Subject: Bench system for purifying proteins at pilot scale

Our customers run pilot plants that purify proteins. They have outgrown laboratory instruments and have no room for a process skid. We want a benchtop liquid chromatography system for them, and expect to sell 120 a year.

It must deliver two buffers, blended to a gradient, and a separate sample stream. Each stream runs from 4 to 400 ml/min, and the two buffers together reach 800 ml/min, all at up to 20 bar and with little pulsation. Each stream should choose between at least three vessels. The liquid goes through either of two columns or past both, then to waste or to at least eight fraction vessels. No air may reach a column. We need pressure before and after the column, UV absorbance from 190 to 700 nm, conductivity and pH.

The liquids are salt buffers, 20% ethanol and 1 M caustic for cleaning. Tubing is 3/16 inch, in flat-bottom 5/16-24 UNF ports. Columns and large supply hoses have 25 mm sanitary clamp flanges, and a column connection must stand a 50 N sideways tug.

The bench gives 1150 mm width, 650 mm depth and 1050 mm height, without columns and loose tubing, and carries 130 kg. A 150 N pull at the cabinet's top edge must not tip it. Some systems stand in cold rooms at 4 °C, others at up to 30 °C. There is no compressed air. Mains is 100 to 240 V, with 800 W at most. IEC 61010-1 applies.

Seals and other wetted wearing parts must be changed from the front with the cabinet closed. A leak must show itself and stay away from the electrics.

We have machining, sheet metal, welding and assembly in house, and regular suppliers for castings, mouldings, extrusions, formed and printed plastics, rubber, springs, coatings, grinding and circuit boards.

**Design reasoning**

**Even flow at 20 bar**

I start with the pumps, because they set the forces. A soft hose pump is out at 20 bar, so I take pistons. Two pistons of 16 mm with a 10 mm stroke give 4.02 ml a turn, or 402 ml/min at 100 rpm. Each piston carries 201 mm² × 2 MPa = 402 N.

A crank would be the simplest drive, but two pistons half a turn apart on a crank let the flow fall to zero twice a turn. I use two cams. Each delivers over 200 degrees, with 20-degree ramps at both ends, so one piston fades out exactly as the other fades in. The even part rises at a rate of 10 mm in 180 degrees, which is 3.18 mm per radian. Liquid alone then asks 402 N × 3.18 mm = 1.28 N m. With return spring, seals and friction I estimate 1.9 N m.

A 56 mm stepper holds 1.9 N m, so driving directly leaves nothing in hand. A toothed belt from 15 to 60 teeth gives 7.6 N m at standstill, and I count on 3.8 N m at speed. The cams are case-hardened 16MnCr5 on a C45 shaft in two 6202 bearings. A roller follows each cam, and a crosshead in a lined bush takes the side force: the cam leans up to 6.4 degrees during delivery, so roughly 52 N beside the 463 N from liquid and spring there. The piston seal sees little of it.

Salt attacks steel pistons, so the piston is a titanium core with a bought zirconia sleeve where the main seal runs. Behind that seal lies a rinse chamber. The piston steps up to 18 mm there, and this step pumps the rinse round. The nose has two flats, so with the head off the piston unscrews from the front.

**Ports that stay shut without power**

Counting the routes gives ten valves of four ports: three for inlets, one each for air trap and sample, two round the columns, three for outlets. Pneumatic valves are out for want of air. A solenoid per port would mean forty coils, with ten of them warm all day. A rotary face valve slides its sealing face under pressure at each change, and buffer crystals would score it.

So each valve is a row of four seats under one EPDM membrane, pressed by four plungers on one camshaft. A shut plunger stands on the round part of its cam and needs no motor current. The cam sets the squeeze at 0.5 mm of a 2.5 mm cushion, 20% as in a static seal, whatever the liquid does. I estimate 70 N on a seat. A rubber bud snaps into each plunger, so the plunger also pulls its port open against pump suction. Neighbouring ports overlap, so a change between them never dead-heads a pump. For a move past a port the pumps pause.

The valve blocks, pump heads and most cells are PPSU, machined from stock: at 120 systems a year the many shapes don't repay moulds. PPSU stands caustic, salt and dilute ethanol. The UV and air cells are titanium. Membranes are moulded, as cut sheet can't give thick cushions in a 1.2 mm web.

**Leaks belong in front**

On the front, liquid joints sit ahead of the shell, and motors and boards behind it. The outlet valves do the same at the right wall and at their cases on the rack. A split membrane drips from weep holes in a drain plate, and an O-ring on each plunger keeps the drive dry. What passes a piston's rear seal runs down a slot and drips in front too. The top cover laps over the shell and the other covers.

The front shell is ABS, thermoformed, routed and painted. An injection tool for a front of 720 by 833 mm makes no sense for 120 a year. Forming asks for 3 degrees of draft and generous radii, and leaves the wall uneven inside. The glued bosses therefore stand in routed seats, which set their height. In a cold room the shell shrinks about 0.3 mm at the outermost pump (300 mm × 16 K × 70e-6), so the 50 mm rinse housings pass 52 mm holes.

**What carries the weight and the tug**

Letting the shell carry the column ports would be short work, but 4 mm of ABS gives way under a tugged hose. An 8 mm aluminium plate behind the shell carries pumps, front valves and column ports. Steel stays reach from it through the shell. The worst column flange stands 144 mm from the plate, so 50 N makes 7.2 N m. Over the stay's 8.5 mm foot radius that is 850 N in the stud, or 51 MPa at its 4.6 mm relief.

The plate is screwed to two folded side frames and a base of 4 mm stainless sheet. Feet under the base alone would stand too far back. I put the centre of mass about 180 mm behind the raised front face. With front feet at 110 mm, 1118 N × 70 mm / 862 mm = 90 N tips it. Two 40 × 10 mm steel bars carry the front feet forward to 5 mm, and the figure becomes about 230 N. At the point of tipping each bar bends to 559 N × 105 mm over 483 mm³, or 122 MPa at its bolt hole.

**Air, light and pressure**

The blended buffer passes a small magnetic mixer and can be led through a glass air trap. An optical cell watches for air before the columns. The trap's glass has a 42 mm bore and a 7 mm wall, which gives 7.1 MPa of hoop stress at 20 bar. Borosilicate is usually allowed 7, so the glass misses, most of all at relief and test pressure. A 34 mm bore in the same outside would carry 6.5 MPa at 30 bar; lid and base must follow. Lid and base seal in its bore, so they stay tight as the tie rods stretch. Glass can still burst, so a clear polycarbonate tube with a 3 mm wall stands round glass and rods. With 30 bar inside, its wall would carry 3 MPa × 35 mm / 3 mm = 35 MPa, and polycarbonate yields at about 60. A 1 mm gap under the lid lets the pressure out. Caustic crazes this tube, so splashes are rinsed off and a crazed tube is changed.

A xenon lamp and a turning grating stand on the base, and fibres carry the light out to the UV cell, so no electricity goes to it. A bought 2 bar restrictor after the monitors keeps gas dissolved.

Motors, belts, bearings, check valves, relief valves, sensors, fittings and supply are bought. Motor and sensor leads pass the plate through windows and grommets and run in layers behind the boards. Leads from the rear cover have slack, so it can be set aside. At 22 bar a comparator turns the pumps off without the processor; the valves keep their power to open a way to waste. By themselves the pumps would coast to 26 bar, I expect, with 9.3 MPa in the trap's glass, and the pH electrode is rated for only 20 bar. So three relief valves sit where no valve can cut them off. One on the sample's junction cell and one on the trap valve's common channel, which the blended buffers always reach, open at 23 bar. A white one on the column outlet valve's common channel, ahead of the pH cell, opens at 12. Each is rated for 1250 ml/min, where all three pumps together give 1206, and has its own tube to waste. The controller stops the pumps at 7 bar after the column. If they coast on by 4 bar there too, they reach 11, and no protein is lost that way; this is to be tested.

**Building and servicing it**

Base, frames and plate go together first. Pump and valve drives are built aside and enter from the rear. The dressed shell follows from the front, then column ports, trap, cells, pump heads and the valves' wet sides. Boards, covers and outlet rack come after, and the roof goes on once the rear is closed. In service four screws free a pump head, and four free a valve block with its membrane. A front valve's drive comes out rearward on its carrier with the shell in place.

**Check against the brief**

- Flow: 402 ml/min a pump by geometry, 804 for two. Not shown at 20 bar, as a leakage of 0.6% already falls short. The pumps must then turn faster than 100 rpm, for which the relief valves leave room up to 103; this is to be tested. So are pulsation and the 4 ml/min end, which is one turn a minute.
- Routes: four sources a stream, two columns and a bypass, ten outlets for fractions and waste. Met.
- UV range: the grating needs 18.6 degrees from 190 to 700 nm and has 27. Met there, but fibres pass little light near 190 nm and darken: their grade is to be chosen and the signal tested. Pressure before and after the column, conductivity and pH have cells of their own. The accuracy of all monitors is to be tested.
- Air: sensed before the columns; whether the pumps stop in time is to be tested.
- Ports and flanges: met in size. Two neighbouring inlet flanges are staggered by 22 mm so that both take a clamp. The guard's back is only 8 mm in front of the lower column flanges, so the clamps' room there is to be tested.
- Size: about 1030 wide with rack and bottle, 577 deep from longest flange to rear socket, 932 high, against 1150, 650 and 1050. Met with the present rack.
- Mass: 114 kg of 130. Met for the system; whether columns on the bench fit the other 16 kg is to be asked of the buyer.
- Tipping: about 230 N against 150, resting on an estimated centre of mass. To be tested.
- Hose tug: met in the stay's stud, at 51 MPa where 304 steel yields at about 200. Tightening adds to it, so the torque is to be set. The thread of the plastic port under each lower column flange is to be tested.
- Power: fuses of 10 A and 2 A hold the 24 V side to 288 W, or about 340 W from the mains at 85% efficiency, against 800. Met, at 100 to 240 V.
- Liquids: ethanol met. The column flanges and pressure sensors are 316 steel, which standing chloride can pit, so they need rinsing and a long test in salt. Caustic slowly etches quartz and glass, so cleaning times are to be tested. PPSU rules out acetone and similar solvents.
- Leaks: membranes and pistons drip outside. What passes a sensor's O-ring or a conductivity pole can creep through the shell to the plug behind it: missed there. Each of these cells needs a second seal before its plug, and between the two seals a weep slot that lets out ahead of the shell. The guard's four 10 mm posts pass open 11 mm holes, so each needs a sealing ring too.
- Temperature and IEC 61010-1: 340 W into half the fan's rated flow warms the air by 15 K, to 45 °C in the warmest room. Earthing and the fused mains inlet are drawn. The boards' ratings, cold-room dew, insulation distances and single faults are to be worked out, then tested.
- Front service: met for pumps, front valves, mixer, trap and cells, all screwed on from the front; missed for the three outlet valves, which open to the right. They have to face the user on a new rack, whose room within the bench's 1150 mm is to be worked out.

The weak spots are mine to own. A valve needs an estimated 0.75 N m and its motor gives 0.8, so that test comes first, at 4 °C too. Without a clear reserve a stronger motor must go in. The relief valves are to be tested at full flow: the first two must hold the pressure to 25 bar, or 5.4 MPa in the narrower trap glass, and the third must keep the electrode below 20. Whether the shield stops the splinters is to be tested by bursting a glass inside it, and until then people stay behind a screen while the trap is under pressure. Each system gets a 30 bar water test with the electrode out and plugs in place of the relief valves, but only with the narrower glass: the present one would carry 10.7 MPa.

The model that follows still lacks the drained cells, the sealed guard posts, the narrower trap glass and the turned outlet valves. All must be in before I release it for sale.

design.py (build123d, millimetres) builds the pieces and their assembly, and ends with product, the parts list, where each made piece names the folder of its shop programs. Its other words: bodies: what moves as one, the first standing still; joins: how the copies of a body hold; joints: a tree, each at 0 in the pose drawn; stops: copies that meet at the end of a range; couples: gears, screws, belts and cables; followers: pushed along until they touch; springs: their two ends; cables: drawn only; order: each copy with the way it comes from, and how far; show: about six seconds of the product at work; yearly: how many are made in a year; spec: the ratings, loads, sizes and flows of such a product; drives: what moves each axis. Part 1 of 5:

FILE: design.py
"""Pilot-scale chromatography system: three twin-piston pumps, ten cam-driven membrane valves, mixer, air trap and monitors."""

import functools
import itertools
import math
from collections import defaultdict

from build123d import *


# ---------------------------------------------------------------- threads and ports
PITCH = {2.5: 0.45, 3: 0.5, 4: 0.7, 5: 0.8, 6: 1, 8: 1.25, 10: 1.5}
CLEAR = {2.5: 2.9, 3: 3.4, 4: 4.5, 5: 5.5, 6: 6.6, 10: 11}
RUN_OUT = 2.5  # pitches drilled past a blind thread
PORT_D, PORT_PITCH, PORT_THREAD, PORT_DEPTH = 7.94, 1.058, 7.5, 10  # 5/16-24 UNF flat-bottom port
BORE = 3  # every liquid passage
TUBE_D = 4.76  # 3/16 inch tubing
FITTING_D, FITTING_H = 11, 13
DOWEL_D, DOWEL_PRESS, DOWEL_SLIP, SUNK_D = 3, 2.97, 3.2, 6.72  # ISO 2338 pins; the head of an M3 screw to ISO 10642

# ---------------------------------------------------------------- cabinet
WIDTH, BOTTOM, TOP, REAR = 720, 25, 858, 445
FACE, PAD, GROUND, PLINTH, CONSOLE = 0, 40, 48, -40, -20  # y of the front's five levels
PLATE, PLATE_T = 70, 8  # mounting plate
SEAM = PLATE + PLATE_T  # where the shell meets the covers
SHELL_WALL, SHELL_DRAFT, SHELL_CORNER, SHELL_EDGE, SHELL_BLEND = 4, 3, 14, 10, 12
RAMP = [(GROUND, 290, -80), (FACE + 4, 194, -50), (PLINTH, 171, 18)]  # y, z, radius (negative: hollow)
CENTRE_LEFT, CENTRE_TOP = (208, 234), (734, 680)  # foot and crest of the raised centre
CENTRE_CORNER, CENTRE_EDGE = 26, 15
CONSOLE_RIGHT, CONSOLE_FOOT = (144, 133), (518, 556)
CONSOLE_CORNER, CONSOLE_EDGE = 18, 13
PAD_X, PAD_Z, PAD_CORNER, PAD_EDGE = (19, 195), (364, 498), 24, 10
BOSS_D, BOSS_THREAD, BOSS_SEAT = 20, 13, 1  # each stands in a routed seat, which sets its place and height whatever the formed wall
BOSSES = {  # piece: level, places. Near every valve: 50 N beside one takes less than its gasket's squeeze
    "Short boss": (GROUND, [(180, 330), (180, 560), (180, 700), (685, 830)]),
    "Face boss": (FACE, [(318, 435), (318, 505), *((x, z) for x in (372, 468) for z in (450, 510)), (560, 604), (680, 604), (680, 400)]),
    "Long boss": (PLINTH, [(WIDTH / 2 + 150 * k, 80) for k in range(-2, 3)])}
STAY_FLATS, STAY_SPIGOT, STAY_HOLE, STAY_EDGE = 17, 13, 13.6, 1.5  # stays carry column ports and air trap on the mounting plate, and back the shell with their shoulders
STAY_STUD, STAY_RELIEF = (6, 7.5), (4.6, 1.5)  # diameter, length
COVER_T, FRAME_T, FRAME_R = 2, 4, 5  # covers, base and rack post are too large to tumble: their cut edges are to be broken 0.3 by hand, and are drawn square
TOP_LIP, TOP_R, TOP_DRIP, TOP_LAP, TOP_PLAY = 30, 6, 16, 16, 0.5  # the top cover laps over the shell and the other three covers, so a spill runs off outside
TAPE_W, TAPE_T, TAPE_GAP = 10, 4, 2.5  # foam between the top cover and the shell's rim
RAIL_Y, RAIL_W = SEAM + 4, 20  # an angle under the top cover keeps its front edge straight
ROOF = TOP + TAPE_GAP
FRAME_Y, FRAME_Z = (SEAM, REAR - COVER_T), (BOTTOM + FRAME_T, ROOF)
FRAME_DEPTH, FRAME_HEIGHT = FRAME_Y[1] - FRAME_Y[0], FRAME_Z[1] - FRAME_Z[0]
MID_X, MID_Y, MID_Z = WIDTH / 2, sum(FRAME_Y) / 2, sum(FRAME_Z) / 2
FRAME_LIP, FRAME_SHELF = 22, 42  # upright and level flanges
FRAME_WINDOWS, FRAME_WINDOW_W = [(75, 325), (375, 575), (625, 810)], 295
LIP_X, SHELF_X = 16, 28  # screw rows, from the cabinet's side
PLATE_SCREWS_Z = [70, 315, 570, 815]
END_Y = [MID_Y - 150, MID_Y + 150]  # feet and top cover screws
SIDE_SCREWS = [(MID_Y + s * 163, z) for s in (-1, 1) for z in (55, 475, 822)]
BASE_LIP, BASE_LIP_LENGTH = 30, 620
BASE_SCREWS_X, BASE_SCREWS_Z = [MID_X - 140, MID_X + 140], BOTTOM + 20
FOOT_D, FOOT_STUD = 45, 25
OUTRIGGER_W, OUTRIGGER_T, OUTRIGGER_Y, FRONT_FOOT_Y = 40, 10, (-15, 275), 5  # they carry the front feet under the plinth: 230 N at the top edge to tip
PLATE_INSET = 7

# ---------------------------------------------------------------- pumps: x along the camshaft, y to the rear from the shell's face
PUMPS = {"pump A": (315, FACE, 255), "pump B": (485, FACE, 255), "sample pump": (88, PAD, 435)}
HEADS = (-30, 30)
PISTON_D, STROKE = 16, 10  # 4.02 ml a turn, 402 ml/min at 100 rpm
CERAMIC_BORE, CERAMIC_L, CERAMIC_PLAY = 10, 28, 0.06  # the piston's seal runs on a zirconia sleeve, bonded on a titanium core: salt buffers attack neither
SHANK_D, SHANK_L = 18, 60  # the step to the piston pumps 0.5 ml of rinse a stroke
HEAD_D, HEAD_L, HEAD_FLAT, HEAD_EDGE = 50, 34, 23, 1.5
HEAD_SCREWS = [(x, y) for x in (-13.5, 13.5) for y in (-13.5, 13.5)]
HEAD_SINK_D, HEAD_SINK = 7.6, 4
SEAL_D, SHANK_SEAL_D, SEAL_H, SEAL_GROOVE = PISTON_D + 8, SHANK_D + 8, 5, 6
CYLINDER_D, CYLINDER_L, HEAD_PORT_Z = 16.6, 24, 22.5
CHECK_D, CHECK_H, CHECK_FLATS, CHECK_FLAT_H = 16, 25, 14, 8
OUTLET_THREAD, INLET_THREAD, CHECK_PITCH, CHECK_THREAD_L = 12, 14, 1, 8  # neither check valve fits in the other's place
CARTRIDGE_D, CARTRIDGE_L, BALL_D, BALL_Z, BALL_LIFT = 8, 10.5, 4.76, -0.9, 1
RINSE_L, RINSE_PORT_Z, RINSE_PILOT, RINSE_SPIGOT, RINSE_NOSE = 26, 16, 30, 2, 1.5
RINSE_CHAMBER, RINSE_LAND = 20, 21
RINSE_GROOVE, SHELL_RING = (45.4, 1.5, 6.5), (45, 4)  # O-ring against the shell: diameter, from, to; bore, cord
FACE_GROOVE, FACE_RING = (28, 2.5, 1.5), (26, 2)  # O-ring against the head: mean diameter, width, depth; bore, cord
COLLECTOR_D, COLLECTOR_DEPTH = 21, 4  # what passes a shank seal gathers here, runs down a slot and drips from the rinse housing in front of the shell
DRIP_Y, DRIP_Z, DRIP_D, DRIP_SLOT = -18.5, 9, 2.5, 3
HEAD_HOLE, HEAD_HOLE_LEAD = HEAD_D + 2, 0.8  # room for the shell to shrink 0.3 each way in a cold room
GUIDE_W, GUIDE_H, GUIDE_Y = 100, 50, (6, 96)
SPRING_SEAT, SPRING_ROOM = 14, 26
SPRING_D, SPRING_WIRE, SPRING_COILS, SPRING_FREE = 24, 2.2, 7, 67  # 59 to 88 N
BUSH_D, BUSH_L, BUSH_GRIP = 28, 40, 0.04
CROSSHEAD_D, CROSSHEAD_L, CROSSHEAD_PIN, FORK_W, FORK_DEPTH = 25, 62, 54, 12.2, 19
ROLLER_D, ROLLER_W, PIN_D, PIN_L = 19, 12, 6, 36
PISTON_L, PISTON_STUD, PISTON_THREAD = 90, 13, 8
GRIP_D, GRIP_L, GRIP_FLATS = CERAMIC_BORE - CERAMIC_PLAY, 3.5, 8  # on the piston's nose: with its head off, it unscrews from the front
CAM_Y, CAM_BASE, CAM_W, CAM_RISE, CAM_RAMP = 142, 18.5, 11, 200, 20  # even delivery over 200 degrees
ROLLER_Y = CAM_Y - CAM_BASE - ROLLER_D / 2 - STROKE / 2  # both pistons stand at mid-stroke
CROSSHEAD_Y = ROLLER_Y - CROSSHEAD_PIN
SPRING_L = CROSSHEAD_Y - SPRING_SEAT
SHAFT_D, COLLAR_D, KEY_W, KEY_DEPTH = 15, 20, 5, 3  # DIN 6885 keys
MAIN_BEARING, BEARING_PLAY, JOURNAL_GRIP = (15, 35, 11), 0.01, 0.01  # 6202, sliding in H7 seats, on k5 journals
MAIN_SEAT = MAIN_BEARING[1] + BEARING_PLAY
PRELOAD_BORE, PRELOAD_D, PRELOAD_T, PRELOAD_H = 29, 34.6, 0.4, 1.7  # a wave washer at the pulley's end holds the other bearing on its lip with 60 N, and takes up 0.4 each way
SIDE_X, SIDE_Y, SIDE_H, SIDE_CORNER = (48, 64), (SEAM, 205), 90, 8
SIDE_LIP_D, PIN_SLOT = 28, (6.2, 18, 7)  # width, length, depth
SIDE_BOLTS = [(87, -19), (87, 19)]
MOUNT_X, MOUNT_Z, EAR_T, EAR_Z, EAR_ROOT = 57, 56, 12, 64, 5.5  # the side plates' ears are screwed on from the rear
TIE_Y, TIE_D = 180, 12
TENSION_SCREWS = [(196, -18), (196, 18)]
COLLAR_X = HEADS[1] - CAM_W / 2
SLEEVE_L = GUIDE_W / 2 - COLLAR_X - CAM_W
SLEEVES = {"Cam sleeve": SLEEVE_L, "Short sleeve": SLEEVE_L - PRELOAD_H}
BELT_PITCH, BELT_W, BELT_CENTRES = 5, 9, 99.75  # HTD 5M, 80 teeth
BIG_TEETH, SMALL_TEETH, PULLEY_X, PULLEY_FACE = 60, 15, 81.5, 11
MOTOR_Y = CAM_Y + BELT_CENTRES
MOTOR_PLATE_T, MOTOR_PLATE_Y, MOTOR_PLATE_H = 5, (186, 274), 64
DISC_GAP, DISC_T, DISC_D, DISC_HOLE, DISC_SLOTS, DISC_SLOT = 4.5, 1, 56, 4.2, 24, (6, 2.5)
DOG_X, DOG_H = 4.3, 1.5  # a dog at the rim of a camshaft's end clocks its disc
SHAFT_X = (-SIDE_X[1] - DISC_GAP, 88)
PUMP_KEYS = [(HEADS[0], 10, 1), (HEADS[1], 10, -1), (76.5, 16, 1)]  # middle, length, side
BARRIER_REACH = 10.5  # from a disc's rim to the light barrier's screw
STANDOFF_L = PAD - FACE  # spacers under the sample pump
NEMA23 = dict(side=56.4, length=76, pitch=47.14, hole=5.1, deep=5, pilot=38.1, boss=1.6, shaft=8, reach=21, flat=7.5)
NEMA24 = {**NEMA23, "side": 60, "length": 56, "shaft": 6.35, "flat": 5.85}
NEMA11 = dict(side=28, length=32, pitch=23, hole=2.5, deep=2.5, pilot=22, boss=2, shaft=5, reach=20, flat=4.5)
NEMA11_GEARED = {**NEMA11, "length": 36, "boss": 11}

# ---------------------------------------------------------------- valves: x along the camshaft, z outward from the membrane
PORT_X = [26 * (k - 1.5) for k in range(4)]
BLOCK_L, BLOCK_W, BLOCK_H, BLOCK_CORNER, BLOCK_EDGE = 124, 34, 20, 4, 3
BLOCK_SCREWS = [(x, y) for x in (-26, 26) for y in (-8.5, 8.5)]
END_PORT_Z, CHANNEL_X, CHANNEL_Z = 8, 48, 5.1
MEMBRANE_T, MEMBRANE_POCKET, MEMBRANE_D, MEMBRANE_BAR, MEMBRANE_L, MEMBRANE_PLAY = 2.5, 2.1, 17, 9, 106, 0.4  # 80 Shore A
WEB_T, RIM_W, PLATEAU_BLEND = 1.2, 1.6, 3  # only the rim is clamped, with room to swell on both sides; the web lies flat on the drain plate's plateau
CUSHION_T, CUSHION_D, DISH_R, DISH_D = 2.5, (6.8, 8), 6, 10  # under each seat the web swells to a thick cushion, in a dish of the plateau
DOME_H, DOME_D = 0.6, (7.6, 12)  # each cushion is moulded part of the way to its seat, so the web flexes both ways and half as far
BUD_NECK, BUD_HEAD, BUD_PLAY = (2.4, 1), (3.3, 1.6), 0.1  # diameter, length: a bud on each cushion snaps into its plunger, which pulls it open against a pump's suction
SEAT_D, SEAT_EDGE, SEAT_GAP = 6, 0.3, 1  # both edges of a seat are broken; 0.9 stays open under full suction
SQUEEZE = 0.5  # the cam sets it, whatever the pressure: 20% of a cushion, as in a static seal. 70 N and 3.3 MPa on a shut seat, against 2 MPa of liquid
WEB_Z, CUSHION_Z, SEAT_Z = MEMBRANE_POCKET - WEB_T, MEMBRANE_POCKET - CUSHION_T, MEMBRANE_POCKET + SEAT_GAP
DRAIN_T, BACKING_T, WEEP_D, WEEP_Z = 8, 2, 2.4, -3.3  # a split membrane drips in front of the shell, and an O-ring on each plunger keeps the drive dry
VALVE_PINS, VALVE_PIN_L, VALVE_PIN_DEPTH = [(-50, -8.5), (50, 8.5)], 20, 6  # they locate both plates and the block
DRAIN_SCREWS = [(x, -y) for x, y in VALVE_PINS]
PROUD = DRAIN_T + BACKING_T  # the housing's face is level with the shell's
HOUSING_L, HOUSING_W, HOUSING_H = 108, 25, 88
FLANGE_T, FLANGE_W = 10, NEMA24["side"]
VALVE_AXIS, VALVE_MOUNT_X = -56, (-38, 38)
FLANGE_STEP = -VALVE_AXIS - FLANGE_W / 2
VALVE_BEARING, JOURNAL_X = (12, 21, 5), (-47, 56)  # 6801, pressed to the camshaft's shoulders
VALVE_SEAT, VALVE_LIP_D, SEAT_RELIEF = VALVE_BEARING[1] + BEARING_PLAY, 18.5, (21.5, 1)  # H7: the rings slide in, and a wave washer holds them against the lip
LAND_D, LAND_W, NECK_D, LIFT, CAM_NOSE = 19, 10, 13.6, SEAT_GAP + SQUEEZE, 1.5  # a port is open 70 degrees each way from its place, so the next opens before it shuts
VALVE_SHAFT_X = (-HOUSING_L / 2 - DISC_GAP, JOURNAL_X[1] + VALVE_BEARING[2])
GRUB_X, GRUB_L, SOCKET_D, SOCKET_DEPTH = 51, 4, 6.37, 20
TAPPET_D, TAPPET_L, TAPPET_EDGE = 15, 26, 0.3  # a plunger's foot, which rides on its cam
NOSE_D, NOSE_BLEND = 7, 0.8  # wider than the seat, so the rubber between them is pressed and not sheared
NOSE_RING, NOSE_GLAND = 1.5, (9.4, 2)  # cord; diameter, depth
LIFTER_D, LIFTER_WIRE, LIFTER_COILS, LIFTER_FREE = 11, 1, 4, 19  # 15 to 19 N, back toward the cam
TAPPET_Z = VALVE_AXIS + LAND_D / 2
LIFTER_L, PLUNGER_L = -PROUD - TAPPET_Z - TAPPET_L, CUSHION_Z + LIFT - TAPPET_Z
FLAG_D, FLAG_NOTCH = 26, (6, 3)
VALVE_WINDOW = (HOUSING_L + 3, HOUSING_W + 3)
GASKET_T = 3
INLET_Z, RACK_X, RACK_VALVE_Y, RACK_VALVE_Z, RACK_SPACER = 130, 788, 150, (483, 328), 30
FRONT_VALVES = {  # x, y of the shell there, z, turn
    "sample inlet": (104, PLINTH, INLET_Z, 0), "inlet A": (310, PLINTH, INLET_Z, 0), "inlet B": (495, PLINTH, INLET_Z, 0),
    "trap valve": (270, FACE, 470, 90), "sample valve": (420, FACE, 480, 90),
    "column inlet": (570, FACE, 473, 0), "column outlet": (570, FACE, 554, 0)}
VALVE_WAYS = [(115, 0), (-61.5, 18)]  # where the leads of motor and light barrier run back, along and beside a valve
DRIVE_X, DRIVE_W = (-67, 124), FLANGE_W + 2  # the window in the mounting plate that a drive comes out by
CARRIER_L, CARRIER_W, CARRIER_SCREWS = 100, 80, [(x, y) for x in (-42, 42) for y in (-35, 35)]
WALL_VALVE = (170, 758)  # y, z on the right wall
BRACKET_L, BRACKET_W, BRACKET_FOOT, BRACKET_SCREWS = 145, 50, 36, [(24, -14), (24, 14)]

# ---------------------------------------------------------------- cells, mixer, trap, guard and controls
CELL_D, CELL_H, CELL_EDGE, CELL_PORT_Z, CELL_CHAMBER = 42, 32, 4, 16, (11, 19)
CELL_SCREWS, CELL_SCREW_Z, INSERT_D, PROBE_HOLE = [(0, -13), (0, 13)], 26, 5, 14  # a cell comes off to the front with its sensor and plug
ELBOW_SCREWS = [(-10, 10), (10, -10)]  # of a cell whose two ports stand square to each other
CELL_THREAD, PROBE_PITCH, PROBE_THREAD, PROBE_SEAT = 16, 1.5, (0.5, 7), 10.5
PROBE_D, PROBE_L, PROBE_TIP, PROBE_FLATS = 13, 26, (9, 2), 11
PROBE_RING, PROBE_GLAND = 1, 0.8  # the O-ring under a sensor's face
JUNCTION_H, JUNCTION_PORT_Z, JUNCTION_FAN, JUNCTION_FRONT, JUNCTION_BORE = 34, 18, (0, 50, -50), (8, -13), 4  # finger room round every nut
JUNCTIONS = {"system": (400, FACE, 258), "sample": (166, PAD, 445)}
AFTER_AT, FLOW_PORT_X, UNION_L = (543, 640), -8, 12  # the pressure cell after the column, and the port in its face; a union joins it to the conductivity cell
GAUGE_L, GAUGE_W, GAUGE_SCREWS = 80, 30, [(-18, 8.5), (18, -8.5)]  # the pressure block before the column
UV_H, UV_EDGE, UV_GAP = 28, 2, 1  # the light leaves a quartz rod, crosses the gap to a mirror rod and comes back: a path of 2 mm
QUARTZ_D, QUARTZ_PLAY, LIGHT_ROD_L, MIRROR_ROD_L, PRISM_ROD_L = 5, 0.1, 20, 6, 23  # in air the prism rod's cone throws the light back, in liquid it lets it out
ROD_HOLDER_L, MIRROR_HEAD, FERRULE_D, FERRULE_L, SMA_TAIL, SMA_RELIEF = 9.5, 8, 3.2, 10, 7, (5.3, 1.3)  # SMA 905: the plug's ferrule ends at the rod
POLE_PITCH, POLE_MIDDLE, CONDUCTIVITY_PORT_X = 3.5, 0.5, 11  # the poles and the Pt1000's legs stand on the grid of a six-way plug
CONDUCTIVITY_CHANNEL = (3.7, 34)  # diameter, length: with the inner poles 10.5 apart, a cell constant of 10 a cm
POLE_D, POLE_BORE, POLE_L, POLE_PIN, PT1000 = 2.4, 2.5, 14.7, (1, 5.5), (5, 12.5)  # the poles are bonded into reamed holes, which seals them
POLE_PLUG, POLE_WINDOW = (21, 11, 12), (24, 14)
RESTRICTOR, RESTRICTOR_NECK, RESTRICTOR_CAP = (42, 24, 26), 4, (20, 23)  # it hangs under the UV cell, and its 2 bar keep bubbles out of all the monitors
RELIEF_VALVE = (12, 30)  # flats, length: each sits in a port that no valve can cut off
CELLS = {  # x, z, turn, screws
    "air": (430, 644, 160, ELBOW_SCREWS), "pH": (474, 600, -15, ELBOW_SCREWS), "after": (*AFTER_AT, 0, CELL_SCREWS),
    "conductivity": (AFTER_AT[0] + CELL_D + UNION_L, AFTER_AT[1], 0, CELL_SCREWS), "UV": (676, 644, 180, ELBOW_SCREWS), "before": (575, 348, 0, GAUGE_SCREWS)}
CELL_PLACES = {**{name: (*place, 90, CELL_SCREWS) for name, place in JUNCTIONS.items()}, **{name: (x, FACE, *rest) for name, (x, *rest) in CELLS.items()}}
PH_EDGE, PH_PORT_Z, PH_CHAMBER = 1.5, 9, (12.8, 27)  # the liquid passes the electrode's tip
ELECTRODE_D, ELECTRODE_THREAD, ELECTRODE_L, ELECTRODE_TIP, ELECTRODE_SEAT = 12, 16, 50, 22, 9  # 12 mm pH stem, gel filled, so it works lying down; it points at the user
TNC_AT, TNC_D, TNC_PITCH = (640, 604), 11.11, 0.907  # IEC 61169-17, 7/16-28 UNEF: the electrode plugs in at the front
TNC_FLANGE, TNC_NOSE, TNC_BACK, TNC_PLUG, TNC_NUT = (15, 2), 13, 14, (5, 36), (14, 2.5)
UPPER_PORTS, LOWER_PORTS, COLUMN_PORT_X, COLUMN_TAP = (575, 518.5), (572, 428), 30, 16
PORT_PLATE_T, PORT_PLATE_SCREWS, PORT_SCREW_HOLE = 5, [(-12, -5), (12, -5)], 12  # a pair of ports comes off to the front on its plate
PORT_PAIR = [(-COLUMN_PORT_X, 180), (COLUMN_PORT_X, 0)]  # place, turn
CLOCK_X, CLOCK_L, CLOCK_DEPTH = -8.5, 10, 6.5  # a pin in the plate keeps a column port from turning
CLAMP_D, CLAMP_RIM, CLAMP_CONE, CLAMP_GROOVE = 25, 3.6, 20, (20.3, 2.5, 1.6)  # ASME BPE and DIN 32676 ferrule; the gasket's groove: diameter, width, depth
COLUMN_PORT_L, COLUMN_PORT_Z, COLUMN_NECK = 55, 33, (16, 41)
COLUMN_BLOCK_X, COLUMN_BLOCK_W, COLUMN_BLOCK_H, COLUMN_BLOCK_CORNER = (3, 47), 28, 48, 4  # the lower ports; x from the middle of the pair
COLUMN_BLOCK_SCREW, COLUMN_BLOCK_PIN, COLUMN_BLOCK_PORT_Z = (12, 10), 37, 33  # x and height of the screw's seat; x of the pin that clocks it in the shell
ELBOW_REACH = (7.5, 16)  # of an elbow fitting: from the port, and to its mouth
ADAPTER_H, ADAPTER_STEM = {"Sanitary adapter": 26, "Long adapter": 48}, 8  # staggered, so that two neighbours both take a clamp
MIXER_AT, MIXER_D, MIXER_H, MIXER_CAP_H = (372, 383), 54, 30, 18
CHAMBER_D, MIXER_FLOOR, MIXER_SPIGOT, MIXER_PORT_Z = 22, 3, 5, 11  # 5 ml round the stirrer
MIXER_GROOVE = (18.8, 1.2, 3.8)
MIXER_SCREWS = [(23.5 * math.cos(math.radians(a)), 23.5 * math.sin(math.radians(a))) for a in (90, 210, 330)]
STIRRER_D, STIRRER_L, STIRRER_STOP, MIXER_OUTLET_Y = 21, 19, (4, 2.5), 6  # a pip on the cap keeps the stirrer off the outlet, which is above the axis
CUP_L, CUP_ROOM, CUP_FLOOR, CUP_SCREWS = 22, 39, 6, [(x, -y) for x, y in MIXER_SCREWS]
ROTOR_D, ROTOR_L, MAGNET_X, MAGNET = 21, 13, (-6.5, 6.5), (6, 3)
HUB_BORE, HUB_SCREW_Z = 5.02, 4  # a slip fit on a 5 mm motor shaft, with a set screw on its flat
TRAP_AT, TRAP_D, TRAP_BASE_H, TRAP_NECK = (289, 0, 783), 74, 28, 48
LID_RIM, TRAP_LID_H, LID_CROWN = 11, 16, (56, 48)  # a thin rim with a low crown: its diameters below and above
RISER_D, RISER_H, RISER_BORE = 20, 54, 5  # the liquid wells up out of a riser, so its bubbles go to the top and not to the outlet in the floor
GLASS_D, GLASS_BORE, GLASS_L = 56, 42, 105  # 7 MPa in the glass at 20 bar
SHIELD_BORE, SHIELD_D, SHIELD_L = 70, 76, 104  # round glass and tie rods; the gap under the lid lets the pressure of a burst glass out
TRAP_SPIGOT_D, TRAP_SPIGOT, TRAP_LEAD = GLASS_BORE - 0.2, 8, 0.5  # lid and base seal in the glass's bore, so they stay tight as the rods stretch
TRAP_GROOVE, TRAP_RING = (37.2, 2, 6), (37, 3)  # diameter, from, to; bore, cord
TRAP_RODS = [(32.5 * math.cos(math.radians(a)), 32.5 * math.sin(math.radians(a))) for a in (90, 210, 330)]
TRAP_OUTLET_Y, TRAP_PORT_Z, TIE_ROD_L, TIE_ROD_END = -14, 12, 148, 4.5
VENT_X, VENT_THREAD, VENT_DEPTH = 13, 6, 12  # an M6 flat-bottom port in the lid's rim takes the vent valve
VENT_BODY, VENT_KNOB, VENT_BARB, VENT_PITCH = (10, 9), (10, 10.5, 16), (3.5, 14), 0.5  # flats, length; diameter, from, to; place, reach
TRAP_SCREWS, TRAP_SINK_D, TRAP_SINK_Y = [(-18.5, 20), (18.5, 20)], 9.5, -8  # x, z: from the front, right through the base
GUARD_X, GUARD_Z, GUARD_Y, GUARD_T, GUARD_SOCKET = (446, 666), (376, 581), -90, 8, 5
GUARD_OPEN = (489, 650)
GUARD_SLOTS = [(549, 559), (504, 533), (468, 478), (420, 453)]
GUARD_SLITS = [(x, z) for x in ((489, 535), (600, 650)) for z in ((566, 571), (486, 491))]
GUARD_LIGHTS = [(x, (394, 408)) for x in ((489, 514), (622, 650))]  # under a rung, at either side of the broad foot
GUARD_POSTS, POST_D, POST_THREAD = [(467, 530), (467, 392), (658, 513), (670, 433)], 10, 14  # three end in blind sockets; the last stands on an ear
KNOB_D, KNOB_H, KNOB_L = 16, 3.5, 12  # one thumb screw, on the ear: the guard comes off by hand
POST_L = PLATE - GUARD_Y - GUARD_T + GUARD_SOCKET
BUTTON_X, LAMP_X, CONTROL_Z = 44, 96, (736, 646, 586)
BUTTON_D, LAMP_D = 22, 8

# ---------------------------------------------------------------- rack and bottle
RACK_Y, RACK_TOP, RACK_T, RACK_LIP, RACK_SHELF, RACK_RETURN = (60, 292), 605, 3, 34, 36, 30
RACK_FOOT_X, RACK_FOOT_Y, RACK_FOOT_T = (724, 836), (42, 286), 8
RACK_FOOT_SCREWS = [(RACK_X - 24, y) for y in (90, 260)]
RACK_SCREWS = [(RACK_Y[1] + 16, z) for z in (50, 350, 592)]
CASE_Y, CASE_Z, CASE_WALL, CASE_CORNER, CASE_EDGE = (-80, 132), (-40, 96), 3, 18, 5  # about the valve
CASE_W = RACK_SPACER + HOUSING_H - PROUD
CASE_DRAFT, CASE_SCREWS, WELL_D = 1, [(-40, 60), (70, 60)], 11
SIDE_CABLE, SIDE_CABLE_D = (RACK_VALVE_Y + VALVE_WAYS[0][0], 410), 11.5  # too tight for a finger
BOTTLE_AT, BOTTLE_D, BOTTLE_H, CAP_D, CAP_H, CAP_HOLES = (-46, 140, 315), 70, 138, 42, 26, (-4.5, 4.5)
HOLDER_D, HOLDER_H, HOLDER_DROP, HOLDER_EARS, HOLDER_SCREW_Z = 84, 28, 62, (-44, 44), 350

# ---------------------------------------------------------------- optics and electrics
OPTICS_AT, BUFFER_H = (520, 320), 40
TUB_L, TUB_W, TUB_H, TUB_WALL, TUB_FLOOR, TUB_CORNER, LID_T = 220, 130, 46, 10, 6, 10, 3
TUB_SCREWS = [(x * (TUB_L - 12) / 2, y * (TUB_W - 12) / 2) for x in (-1, 1) for y in (-1, 1)]
BEAM_Y, BEAM_Z, SLIT_X = -28, 32, -30  # lamp, filter, slit, the grating's vertex and the fibre are level; the grating's arms are 94 and 171
SLIT_FOOT, SLIT_POCKET, SLIT_PLAY, SLIT_SCREWS = (38, 12, 3), 1, 0.1, [(SLIT_X, BEAM_Y + y) for y in (-13, 13)]  # the pocket squares the slit to the beam
EXIT_ANGLE, EXIT_SEAT = 18, (16, 3)  # the fibre looks straight at the grating from a slanted spot face
FILTER_AXIS, GRATING_AXIS = (-70, -2), (70, BEAM_Y)
FILTER_SWING, GRATING_SWING, GRATING_TURN = 50, (-17, 10), 7  # the zero order lies at -16 degrees, 190 nm at -9.4 and 700 nm at 9.2
LAMP_THREAD, FIBRE_THREAD = 20, 8
OPTIC_POST_D, OPTIC_POST_L, OPTIC_FLAT, OPTIC_LEDGE = 14, 26, 16, 12
OPTIC_POST_Z = BEAM_Z - OPTIC_FLAT / 2 - OPTIC_LEDGE
SUPPLY_AT, SUPPLY, TERMINAL_PITCH = (190, 280), (225, 124, 41), 9.5
SUPPLY_SCREWS = [(x, y) for x in (-75, 75) for y in (-25, 25)]
EARTH_AT, COVER_EARTH_AT = (150, 392), (260, 90)
BOARD_L, BOARD_W, BOARD_T, BOARD_STANDOFF = 150, 100, 1.6, 10
BOARD_HOLES = [(x * (BOARD_L / 2 - 5), y * (BOARD_W / 2 - 5)) for x in (-1, 0, 1) for y in (-1, 1)]
DRIVERS, CONTROLLER, MONITOR = [(205, 785), *((265 + 155 * k, 670) for k in range(3))], (360, 785), (515, 785)
CHANNELS = [33 * (1.5 - k) for k in range(4)]  # a driver board's four, each with a motor's and a light barrier's socket
MOTOR_SOCKET, HOME_SOCKET, TRUNK_SOCKET, SOCKET_H = (-6, -36), (8, -36), (42, 35), 7
SOCKETS = {  # on the controller board
    **{f"driver {k + 1}": (x, -34) for k, x in enumerate((54, 27, 0, -27))}, "supply": (-54, -34),
    **{name: (60 - 15 * k, 36) for k, name in enumerate(("power", "run", "pause", "sample", "system", "before", "after", "air", "link"))},
    **{f"{name} lamp": (67, 24 - 11 * k) for k, name in enumerate(("power", "run", "pause"))}, "fan": (67, -20), "monitor": (-67, 20)}
MONITOR_SOCKETS = {"monitor trunk": (55, -34), "flash lamp": (32, -34), "conductivity": (-12, -36), "pH": (-66, -24)}
DETECTOR_AT, DETECTOR, DIODE_ROOM = (-45, 31), (46, 16, 16), (12, 10)
DIODES, DETECTOR_SCREWS = {"UV": (-8, 0), "reference": (8, 0)}, [(-18.5, 0), (18.5, 0)]
MIXER_WAY = (MIXER_AT[0] - 36, MIXER_AT[1])
SMA_D, SMA_PITCH, SMA_L = 6.35, 0.706, 32  # SMA 905, 1/4-36 UNS
FAN_AT, FAN_SIDE, FAN_T, FAN_PITCH = (360, 730), 120, 25, 105
FAN_SLOT_W = 4  # ISO 13857: with the blades 5.5 behind the grille, no fingertip reaches them
FAN_SLOTS = [(x, 2 * round(math.sqrt(56 ** 2 - x * x))) for x in range(-48, 49, 8)]
VENTS, VENT = [(MID_X + 14 * k, 170) for k in range(-14, 15)], (5, 90)
INLET_AT, INLET_CUT, INLET_DEPTH, INLET_SCREWS = (110, 110), (27.5, 47.5), 24, (-20, 20)  # IEC 60320 C14
LINK_AT, LINK_D = (560, 620), 16  # M12 socket to the computer
WAY_D = 22  # grommeted cable holes
SENSOR_WAYS = {"system": (400, 325), "sample": JUNCTIONS["sample"][::2], "before": CELLS["before"][:2], "UV": CELLS["UV"][:2], "pH": TNC_AT, "cells": CELLS["pH"][:2]}
CONTROL_WINDOW = (27, 113), (566, 756)  # in the mounting plate: buttons, lamps and their nuts are reached from the rear


# ================================================================ features that many pieces share
UP, DOWN = (Align.CENTER, Align.CENTER, Align.MIN), (Align.CENTER, Align.CENTER, Align.MAX)
X, Y, Z = Vector(1, 0, 0), Vector(0, 1, 0), Vector(0, 0, 1)


def facing(origin, normal, across=None):
    """A place whose z points along the normal."""
    return Location(Plane(origin=origin, x_dir=across, z_dir=normal))


def square(pitch):
    return [(x * pitch / 2, y * pitch / 2) for x in (-1, 1) for y in (-1, 1)]


def core(d, pitch=None):
    """The tap drill."""
    return round(d - (pitch or PITCH[d]) + 0.001, 1)


def drilled(d, depth):
    Cylinder(d / 2, depth, align=DOWN, mode=Mode.SUBTRACT)


def lead_in(d, size):
    """Chamfers the mouth of a bore."""
    Cone(d / 2, d / 2 + size, size, align=DOWN, mode=Mode.SUBTRACT)


def tapped(d, depth, pitch=None, floor=None):
    drilled(d, depth)
    drilled(core(d, pitch), floor or depth + RUN_OUT * (pitch or PITCH[d]))


def port(passage):
    """A tubing port, with its passage drilled so deep from the mouth."""
    tapped(PORT_D, PORT_THREAD, PORT_PITCH, PORT_DEPTH)
    drilled(BORE, passage)


def span(xs, ys, zs, mode=Mode.ADD):
    """A box between limits."""
    with Locations((sum(xs) / 2, sum(ys) / 2, sum(zs) / 2)):
        Box(abs(xs[1] - xs[0]), abs(ys[1] - ys[0]), abs(zs[1] - zs[0]), mode=mode)


def half_section(points):
    """The sketch to revolve, from (radius, z) corners."""
    with BuildSketch(Plane.XZ) as section:
        Polygon(*points, align=None)
    return section.sketch


def rod(d, z0, z1, edge=0.5):
    """The outside of a plain round length with both edges broken."""
    return [(d / 2 - edge, z0), (d / 2, z0 + edge), (d / 2, z1 - edge), (d / 2 - edge, z1)]


def dog_end(d, seat):
    """The outside of a shaft's end, which leads in over the dog's height."""
    return [(d / 2 - 0.5, seat - DOG_H), (d / 2, seat + 0.5)]


def disc_seat(d, seat, side):
    """Cuts a shaft's end back to the disc's seat, all but the dog on that side."""
    with Locations(facing(Z * (seat - DOG_H), -Z)):
        tapped(4, 9 + DOG_H)
    span((side * DOG_X, -side * d), (-d, d), (seat - DOG_H, seat), Mode.SUBTRACT)


def dog_window(d):
    """In the disc of a shaft of that diameter."""
    near, far = DOG_X - 0.1, d / 2 + 0.3
    return -(near + far) / 2, 0, far - near, round(2 * math.sqrt(d * d / 4 - DOG_X ** 2) + 1), 0.3


def closed(outside, inside=None):
    """A half section from its outside and its bore, both listed with z rising."""
    return half_section(outside + (inside[::-1] if inside else [(0, outside[-1][1]), (0, outside[0][1])]))


def lathed(points):
    with BuildPart() as part:
        revolve(half_section(points), Axis.Z)
    return part.part


def tube(bore, d, z0, z1):
    return lathed([(bore / 2, z0), (d / 2, z0), (d / 2, z1), (bore / 2, z1)])


def rounded(plane, corners):
    """A sketch from (x, y, radius) corners."""
    with BuildSketch(plane) as shape:
        Polygon(*[c[:2] for c in corners], align=None)
        for x, y, r in corners:
            if r:
                fillet(shape.vertices().sort_by_distance((x, y, 0))[0], r)
    return shape.sketch


def beside(points, gap):
    """The line that runs so far to the left of an open line."""
    ways = [(Vector(b) - Vector(a)).normalized() for a, b in zip(points, points[1:])]
    left = [Vector(-w.Y, w.X) for w in ways]
    shifts = [left[0], *((a + b) / (1 + a.dot(b)) for a, b in zip(left, left[1:])), left[-1]]
    return [(p[0] + s.X * gap, p[1] + s.Y * gap) for p, s in zip(points, shifts)]


def folded(plane, points, t, r):
    """The section of bent sheet that lies to the left of the line."""
    turns = [(Vector(b) - Vector(a)).cross(Vector(c) - Vector(b)).Z > 0 for a, b, c in zip(points, points[1:], points[2:])]
    near = [(*p, k) for p, k in zip(points, [0, *(r + t * left for left in turns), 0])]
    far = [(*p, k) for p, k in zip(beside(points, t), [0, *(r + t * (not left) for left in turns), 0])]
    return rounded(plane, near + far[::-1])


def channel(plane, width, first, second, t, r):
    """A web with an upturned flange at either end or at both."""
    return folded(plane, [(-width / 2, first)] * bool(first) + [(-width / 2, 0), (width / 2, 0)] + [(width / 2, second)] * bool(second), t, r)


def pierce(holes, t):
    """Round holes through sheet on z = 0, from {diameter: places}."""
    for d, places in holes.items():
        with Locations(*[(x, y, t) for x, y in places]):
            drilled(d, t)


def windows(openings):
    """The sketch of (x, y, length, width, corner radius) openings."""
    with BuildSketch() as cut:
        for x, y, length, width, r in openings:
            with Locations((x, y)):
                RectangleRounded(length, width, r)
    return cut.sketch


def turned(point, angle):
    c, s = math.cos(math.radians(angle)), math.sin(math.radians(angle))
    return point[0] * c - point[1] * s, point[0] * s + point[1] * c


# ================================================================ cabinet. Shell and plate: x to the right, y up, z toward the user
def slope(axis, foot, crest, level, wall):
    """The plane of a raised part's flank, from its foot on the ground to its crest, moved in by the wall."""
    a, b = axis * foot - Z * GROUND, axis * crest - Z * level
    normal = (axis * math.copysign(GROUND - level, foot - crest) + Z * abs(foot - crest)).normalized()
    return Plane(origin=(a + b) / 2 - normal * wall, z_dir=normal)


def raised(level, flanks, corner, edge, wall):
    """A part of the front that stands out to that level, between sloping flanks."""
    with BuildPart() as part:
        span((-60, WIDTH + 60), (-40, TOP + 60), (-GROUND - 12, -level - wall))
        planes = [slope(axis, *ends, level, wall) for axis, ends in flanks]
        for plane in planes:
            split(bisect_by=plane, keep=Keep.BOTTOM)
        on = lambda e: sum(abs(p.to_local_coords(e.center()).Z) < 1e-4 for p in planes)
        fillet([e for e in part.edges() if on(e) == 2], corner - wall)
        crest = part.faces().sort_by(Axis.Z)[-1].edges()
        fillet([e for e in crest if -50 < e.center().X < WIDTH + 50 and -30 < e.center().Y < TOP + 50], edge - wall)
    return part.part


@functools.cache
def front_body(wall, past=0):
    """All that the shell's outer face encloses; with a wall, all that its inner face does. Its sides may run on past the seam."""
    back, rim, flare = -SEAM - 12, 90, past * math.tan(math.radians(SHELL_DRAFT))
    line = beside([(TOP + rim, -GROUND), *((z, -y) for y, z, _ in RAMP), (-rim, -PLINTH)], wall)
    radii = [0, *(abs(r - wall) for *_, r in RAMP), 0]
    with BuildPart() as front:
        extrude(rounded(Plane.YZ.offset(-rim), [(*p, r) for p, r in zip(line, radii)] + [(-rim, back, 0), (TOP + rim, back, 0)]), WIDTH + 2 * rim, dir=X)
        for level, flanks, corner, edge, blend in (
                (FACE, [(X, CENTRE_LEFT), (Y, CENTRE_TOP)], CENTRE_CORNER, CENTRE_EDGE, SHELL_BLEND),
                (CONSOLE, [(X, CONSOLE_RIGHT), (Y, CONSOLE_FOOT)], CONSOLE_CORNER, CONSOLE_EDGE, SHELL_BLEND),
                (PAD, [(axis, (end, end + s * (GROUND - PAD))) for axis, ends in ((X, PAD_X), (Y, PAD_Z)) for end, s in zip(ends, (1, -1))], PAD_CORNER, PAD_EDGE, PAD_EDGE - SHELL_WALL)):
            old, new = front.part, raised(level, flanks, corner, edge, wall)
            add(new)
            fillet([e for e in new_edges(old, new, combined=front.part) if -50 < e.center().X < WIDTH + 50 and e.center().Y < TOP + 50], blend + wall)
        with BuildPart(mode=Mode.PRIVATE) as skirt:
            with BuildSketch(Plane.XY.offset(-SEAM - past)):
                with Locations((MID_X, (BOTTOM + TOP) / 2)):
                    Rectangle(WIDTH + 2 * (flare - wall), TOP - BOTTOM + 2 * (flare - wall))
            extrude(amount=SEAM - PLINTH + past + 10, taper=SHELL_DRAFT)
            fillet([e for e in skirt.edges() if e.bounding_box().size.Z > 1], SHELL_CORNER - wall)
        add(skirt.part, mode=Mode.INTERSECT)
        sides = [f for f in front.faces() if f.bounding_box().min.Z < 1 - SEAM]
        tops = [f for f in front.faces() if f.bounding_box().min.Z > 1 - SEAM]
        fillet(list({e for f in sides for e in f.edges()} & {e for f in tops for e in f.edges()}), SHELL_EDGE - wall)
    return front.part


# Openings in the shell: (level, x, z, diameter) and (level, x, z, length, height)
HEAD_HOLES = [(y, x + head, z, HEAD_HOLE) for x, y, z in PUMPS.values() for head in HEADS]
BLOCK_PAIR = [(-1, 180), (1, 0)]  # side, turn
STAYS = {"Port stay": (FACE, [*((UPPER_PORTS[0] + a, UPPER_PORTS[1] + b) for a, b in PORT_PLATE_SCREWS), *((LOWER_PORTS[0] + s * COLUMN_BLOCK_SCREW[0], LOWER_PORTS[1]) for s, _ in BLOCK_PAIR)]),
         "Trap stay": (GROUND, [(TRAP_AT[0] + x, TRAP_AT[2] + z) for x, z in TRAP_SCREWS])}
INSERTS = [(y, x + a, z + b) for x, y, z, turn, screws in CELL_PLACES.values() for place in screws for a, b in [turned(place, turn)]]
CUP_HOLES = [(FACE, MIXER_AT[0] + x, MIXER_AT[1] + z, CLEAR[3]) for x, z in CUP_SCREWS]
SHELL_HOLES = [
    *HEAD_HOLES, *CUP_HOLES, *((y, x, z, PROBE_HOLE) for name, (x, y, z, *_) in CELL_PLACES.items() if name not in ("pH", "conductivity")),
    *((*place, INSERT_D) for place in INSERTS), *((level, x, z, STAY_HOLE) for level, places in STAYS.values() for x, z in places),
    *((FACE, UPPER_PORTS[0] + a, UPPER_PORTS[1], PORT_SCREW_HOLE) for a, _ in PORT_PAIR), *((FACE, LOWER_PORTS[0] + s * COLUMN_BLOCK_PIN, LOWER_PORTS[1], CLEAR[3]) for s, _ in BLOCK_PAIR),
    (FACE, *MIXER_AT, ROTOR_D + 7), *((FACE, MIXER_AT[0] + x, MIXER_AT[1] + z, CLEAR[4]) for x, z in MIXER_SCREWS),
    *((FACE, x, z, POST_D + 1) for x, z in GUARD_POSTS), (FACE, *TNC_AT, round(TNC_D + 0.3, 1)),
    *((CONSOLE, x, z, d + 0.3) for z in CONTROL_Z for x, d in ((BUTTON_X, BUTTON_D), (LAMP_X, LAMP_D)))]
BOSS_SEAT_D, SHELL_SEATS = BOSS_D + 0.2, [*BOSSES.values(), *STAYS.values()]
BOSS_PLACES = [place for _, places in BOSSES.values() for place in places]
SHELL_WINDOWS = [*((y, x, z, *(VALVE_WINDOW[::-1] if turn else VALVE_WINDOW)) for x, y, z, turn in FRONT_VALVES.values()),
                 (FACE, CELLS["conductivity"][0] + POLE_MIDDLE, CELLS["conductivity"][1], *POLE_WINDOW)]
WINDOW_CORNER = 3.5


def make_front_shell():
    with BuildPart() as shell:
        add(front_body(0))
        add(front_body(SHELL_WALL), mode=Mode.SUBTRACT)
        with BuildPart(mode=Mode.SUBTRACT):
            for y, x, z, d in SHELL_HOLES:
                with Locations((x, z, -y - SHELL_WALL / 2)):
                    Cylinder(d / 2, SHELL_WALL + 2)
            for y, x, z, length, height in SHELL_WINDOWS:
                extrude(Pos(0, 0, 1 - y) * windows([(x, z, length, height, WINDOW_CORNER)]), -SHELL_WALL - 2)
            for holes, mouth in ((HEAD_HOLES, HEAD_HOLE + 2 * HEAD_HOLE_LEAD), (CUP_HOLES, SUNK_D)):
                for y, x, z, d in holes:
                    with Locations((x, z, -y)):
                        Cone(d / 2, mouth / 2, (mouth - d) / 2, align=DOWN)
            with Locations(*[(x, z, BOSS_SEAT - SHELL_WALL - level) for level, places in SHELL_SEATS for x, z in places]):
                Cylinder(BOSS_SEAT_D / 2, 2 * BOSS_SEAT, align=DOWN)
    return shell.part


def boss_length(level):
    return PLATE - level - SHELL_WALL + BOSS_SEAT


def shell_boss(level):
    with BuildPart() as boss:
        revolve(closed(rod(BOSS_D, 0, boss_length(level))), Axis.Z)
        with Locations((0, 0, boss_length(level))):
            tapped(5, BOSS_THREAD)
    return boss.part


def make_short_boss():
    return shell_boss(GROUND)


def make_face_boss():
    return shell_boss(FACE)


def make_long_boss():
    return shell_boss(PLINTH)


def stay_outside(level):
    """From the stud in the mounting plate, whose face lies on z = 0, to the spigot in the shell."""
    (d, length), (relief, width), shoulder = STAY_STUD, STAY_RELIEF, boss_length(level)
    return [*rod(d, -length, 0, 0.8)[:2], (d / 2, -width), (relief / 2, -width), (relief / 2, 0), *rod(BOSS_D, 0, shoulder, STAY_EDGE),
            (STAY_SPIGOT / 2, shoulder), *rod(STAY_SPIGOT, 0, PLATE - level)[2:]]


def stay(level):
    with BuildPart() as post:
        revolve(closed(stay_outside(level)), Axis.Z)
        hexagon(STAY_FLATS, -STAY_STUD[1], PLATE - level, Mode.INTERSECT)
        with Locations((0, 0, PLATE - level)):
            tapped(5, BOSS_THREAD)
    return post.part


def make_port_stay():
    return stay(FACE)


def make_trap_stay():
    return stay(GROUND)


BRACKET_X = WIDTH + PROUD - HOUSING_H
CARRIER_TAPS = [(x + a, z + b) for x, _, z, turn in FRONT_VALVES.values() for place in CARRIER_SCREWS for a, b in [turned(place, turn)]]
FRAME_BOLTS = [(x, z) for x in (LIP_X, WIDTH - LIP_X) for z in PLATE_SCREWS_Z] + [(x, BASE_SCREWS_Z) for x in BASE_SCREWS_X]
PLATE_OUTLINE = (MID_X, (BOTTOM + TOP) / 2, WIDTH - 2 * PLATE_INSET, TOP - BOTTOM - 2 * PLATE_INSET, 8)


def between(xs, ys, r):
    return sum(xs) / 2, sum(ys) / 2, xs[1] - xs[0], ys[1] - ys[0], r


def drive_window(first, last=None):
    """For one valve drive, or for two that stand end to end."""
    x, _, z, turn = FRONT_VALVES[first]
    length = DRIVE_X[1] - DRIVE_X[0] + FRONT_VALVES[last or first][0] - x
    a, b = turned((DRIVE_X[0] + length / 2, 0), turn)
    return x + a, z + b, *((DRIVE_W, length) if turn else (length, DRIVE_W)), 3


PLATE_WINDOWS = [*((x, z, GUIDE_W + 3, GUIDE_H + 3, 4) for x, _, z in PUMPS.values()), drive_window("inlet A", "inlet B"),
                 *(drive_window(name) for name in FRONT_VALVES if not name.startswith("inlet")), between(*CONTROL_WINDOW, 10),
                 (MIXER_AT[0] - 10, MIXER_AT[1], MIXER_D + 24, MIXER_D + 4, 28)]  # the mixer's drive comes out to the rear with its lead
PLATE_HOLES = {CLEAR[5]: BOSS_PLACES, CLEAR[4]: FRAME_BOLTS + GUARD_POSTS, WAY_D: list(SENSOR_WAYS.values())}
PLATE_TAPS = {3: [(x + a, z + b) for x, z in [*DRIVERS, CONTROLLER, MONITOR] for a, b in BOARD_HOLES],
              4: CARRIER_TAPS, 5: [(BRACKET_X - a, WALL_VALVE[1] + b) for a, b in BRACKET_SCREWS],
              6: [(x + a * MOUNT_X, z + b * MOUNT_Z) for x, _, z in PUMPS.values() for a, b in square(2)] + [place for _, places in STAYS.values() for place in places]}

def make_mounting_plate():
    with BuildPart() as plate:
        extrude(windows([PLATE_OUTLINE]), PLATE_T)
        extrude(windows(PLATE_WINDOWS), PLATE_T, mode=Mode.SUBTRACT)
        pierce(PLATE_HOLES, PLATE_T)
        pierce(PLATE_TAPS, PLATE_T)
    return plate.part


CARRIER_OUTLINE = (0, 0, CARRIER_L, CARRIER_W, 4)
CARRIER_HOLES = {CLEAR[6]: [(x, 0) for x in VALVE_MOUNT_X], CLEAR[4]: CARRIER_SCREWS}


def make_valve_carrier():
    with BuildPart() as carrier:
        extrude(windows([CARRIER_OUTLINE]), FRAME_T)
        pierce(CARRIER_HOLES, FRAME_T)
    return carrier.part


# Sheet pieces: the web lies on z = 0 and its flanges rise. Flange holes: (place, outward normal, diameter)
def flange_holes(holes, t):
    for place, normal, d in holes:
        with Locations(facing(place, normal)):
            drilled(d, t)


def both_sides(places):
    """Holes for the left frame and for the right one, which is the same piece turned round."""
    return sorted({(s * (y - MID_Y), z - MID_Z) for y, z in places for s in (-1, 1)})


HOLDER_SCREWS = [(BOTTLE_AT[1] + y, HOLDER_SCREW_Z) for y in HOLDER_EARS]
FRAME_OPENINGS = [(0, (a + b) / 2 - MID_Z, FRAME_WINDOW_W, b - a, 15) for a, b in FRAME_WINDOWS]
FRAME_TAPS = {4: both_sides(SIDE_SCREWS + HOLDER_SCREWS + RACK_SCREWS)}
FRAME_LIP_TAPS = [
    *(((s * FRAME_DEPTH / 2, z - MID_Z, LIP_X - COVER_T), X * s, 4) for s in (-1, 1) for z in PLATE_SCREWS_Z),
    *(((y - MID_Y, FRAME_HEIGHT / 2, SHELF_X - COVER_T), Y, 4) for y in END_Y), ((0, -FRAME_HEIGHT / 2, SHELF_X - COVER_T), -Y, 4)]
FRAME_LIP_HOLES = [((y - MID_Y, -FRAME_HEIGHT / 2, SHELF_X - COVER_T), -Y, CLEAR[10]) for y in END_Y]


def make_side_frame():
    bend = FRAME_T + FRAME_R
    with BuildPart() as frame:
        extrude(channel(Plane.XZ, FRAME_DEPTH, FRAME_LIP, FRAME_LIP, FRAME_T, FRAME_R), FRAME_HEIGHT / 2 - bend, both=True)
        extrude(channel(Plane.YZ, FRAME_HEIGHT, FRAME_SHELF, FRAME_SHELF, FRAME_T, FRAME_R), FRAME_DEPTH / 2 - bend, both=True)
        extrude(windows(FRAME_OPENINGS), FRAME_T, mode=Mode.SUBTRACT)
        pierce(FRAME_TAPS, FRAME_T)
        flange_holes(FRAME_LIP_TAPS + FRAME_LIP_HOLES, FRAME_T)
    return frame.part


def on_base(places, origin=(0, 0)):
    return [(origin[0] + x - MID_X, origin[1] + y - MID_Y) for x, y in places]


BASE_W = WIDTH - 2 * COVER_T
FEET = [(x, y) for x in (SHELF_X, WIDTH - SHELF_X) for y in END_Y]
BASE_BOLTS = [(x, MID_Y) for x in (SHELF_X, WIDTH - SHELF_X)]
BASE_HOLES = {CLEAR[10]: on_base(FEET), CLEAR[4]: on_base([*BASE_BOLTS, EARTH_AT]) + on_base(SUPPLY_SCREWS, SUPPLY_AT) + on_base(TUB_SCREWS, OPTICS_AT)}
BASE_LIP_TAPS = [((x - MID_X, s * FRAME_DEPTH / 2, BASE_SCREWS_Z - BOTTOM), Y * s, 4) for s in (-1, 1) for x in BASE_SCREWS_X]


def make_base():
    with BuildPart() as base:
        Box(BASE_W, FRAME_DEPTH - 2 * (FRAME_T + FRAME_R), FRAME_T, align=UP)
        extrude(channel(Plane.YZ, FRAME_DEPTH, BASE_LIP, BASE_LIP, FRAME_T, FRAME_R), BASE_LIP_LENGTH / 2, both=True)
        pierce(BASE_HOLES, FRAME_T)
        flange_holes(BASE_LIP_TAPS, FRAME_T)
    return base.part


OUTRIGGER_HOLES, OUTRIGGER_TAPS = {CLEAR[10]: [(0, END_Y[0])], CLEAR[4]: [(0, MID_Y)]}, {10: [(0, FRONT_FOOT_Y)]}


def make_outrigger():
    with BuildPart() as bar:
        span((-OUTRIGGER_W / 2, OUTRIGGER_W / 2), OUTRIGGER_Y, (0, OUTRIGGER_T))
        pierce({**OUTRIGGER_HOLES, **OUTRIGGER_TAPS}, OUTRIGGER_T)
    return bar.part


COVER_Y = (SEAM + 0.5, REAR)
TOP_W, TOP_Y = WIDTH + 2 * (TOP_PLAY + COVER_T), (SEAM - TOP_LAP, REAR + TOP_PLAY + COVER_T)
TOP_DEPTH, TAPE_L = TOP_Y[1] - TOP_Y[0], WIDTH - 2 * SHELL_CORNER
TOP_HOLES = {CLEAR[4]: [(x - MID_X, sum(TOP_Y) / 2 - y) for x, y in FEET]}
COVER_OUTLINE = between(COVER_Y, (BOTTOM, ROOF - TOP_R - 1), 2)
LEFT_HOLES = {CLEAR[4]: SIDE_SCREWS + HOLDER_SCREWS}
RIGHT_HOLES = {CLEAR[4]: SIDE_SCREWS + RACK_SCREWS, WAY_D: [SIDE_CABLE]}
RIGHT_WINDOWS = [(*WALL_VALVE, *VALVE_WINDOW, WINDOW_CORNER)]


def make_top_cover():
    """Its y points to the front."""
    with BuildPart() as cover:
        extrude(channel(Plane.XZ.offset(-TOP_DEPTH / 2), TOP_W, TOP_LIP, TOP_LIP, COVER_T, TOP_R), TOP_DEPTH - 2 * COVER_T, dir=-Y)
        extrude(channel(Plane.YZ, TOP_DEPTH, TOP_DRIP, 0, COVER_T, COVER_T), TOP_W / 2 - COVER_T - TOP_R, both=True)
        pierce(TOP_HOLES, COVER_T)
    return cover.part


def make_top_rail():
    with BuildPart() as rail:
        extrude(channel(Plane.YZ, RAIL_W, 0, RAIL_W, COVER_T, COVER_T), BASE_LIP_LENGTH / 2, both=True)
    return rail.part


def make_left_cover():
    with BuildPart() as cover:
        extrude(windows([COVER_OUTLINE]), COVER_T)
        pierce(LEFT_HOLES, COVER_T)
    return cover.part


def make_right_cover():
    with BuildPart() as cover:
        extrude(windows([COVER_OUTLINE]), COVER_T)
        extrude(windows(RIGHT_WINDOWS), COVER_T, mode=Mode.SUBTRACT)
        pierce(RIGHT_HOLES, COVER_T)
    return cover.part


def on_rear(places):
    return [(x - MID_X, z - REAR_MID) for x, z in places]


REAR_W, REAR_H, REAR_LIP = BASE_W - 2, ROOF - TOP_PLAY - BOTTOM, 20
REAR_MID = BOTTOM + REAR_H / 2
FAN_SCREWS = [(FAN_AT[0] + x, FAN_AT[1] + z) for x, z in square(FAN_PITCH)]
INLET_BOLTS = [(INLET_AT[0] + x, INLET_AT[1]) for x in INLET_SCREWS]
REAR_HOLES = {CLEAR[4]: on_rear([*FRAME_BOLTS, *FAN_SCREWS, COVER_EARTH_AT]), CLEAR[3]: on_rear(INLET_BOLTS), LINK_D + 0.3: on_rear([LINK_AT])}
REAR_WINDOWS = [(*on_rear([INLET_AT])[0], *INLET_CUT, 1.5), *((x, z, *VENT, 2) for x, z in on_rear(VENTS)),
                *((*on_rear([(FAN_AT[0] + x, FAN_AT[1])])[0], FAN_SLOT_W, h, 1.5) for x, h in FAN_SLOTS)]


def make_rear_cover():
    with BuildPart() as cover:
        span((-REAR_W / 2, REAR_W / 2), (-REAR_H / 2, REAR_H / 2 - 2 * COVER_T), (0, COVER_T))
        extrude(channel(Plane.YZ, REAR_H, 0, REAR_LIP, COVER_T, COVER_T), BASE_LIP_LENGTH / 2, both=True)
        extrude(windows(REAR_WINDOWS), COVER_T, mode=Mode.SUBTRACT)
        pierce(REAR_HOLES, COVER_T)
    return cover.part


BRACKET_HOLES = {CLEAR[6]: [(SEAM + BRACKET_L / 2 - WALL_VALVE[0] - m, 0) for m in VALVE_MOUNT_X]}
BRACKET_LIP_HOLES = [((BRACKET_L / 2, b, a), X, CLEAR[5]) for a, b in BRACKET_SCREWS]


def make_valve_bracket():
    with BuildPart() as bracket:
        extrude(channel(Plane.XZ, BRACKET_L, 0, BRACKET_FOOT, FRAME_T, FRAME_R), BRACKET_W / 2, both=True)
        pierce(BRACKET_HOLES, FRAME_T)
        flange_holes(BRACKET_LIP_HOLES, FRAME_T)
    return bracket.part


# ---------------------------------------------------------------- rack. The post's x points to the front, y up and z to the cabinet
def on_post(places):
    return [(sum(RACK_Y) / 2 - y, z - (RACK_TOP + RACK_FOOT_T) / 2) for y, z in places]


RACK_DEPTH, RACK_H, RACK_GAP = RACK_Y[1] - RACK_Y[0], RACK_TOP - RACK_FOOT_T, RACK_X - WIDTH
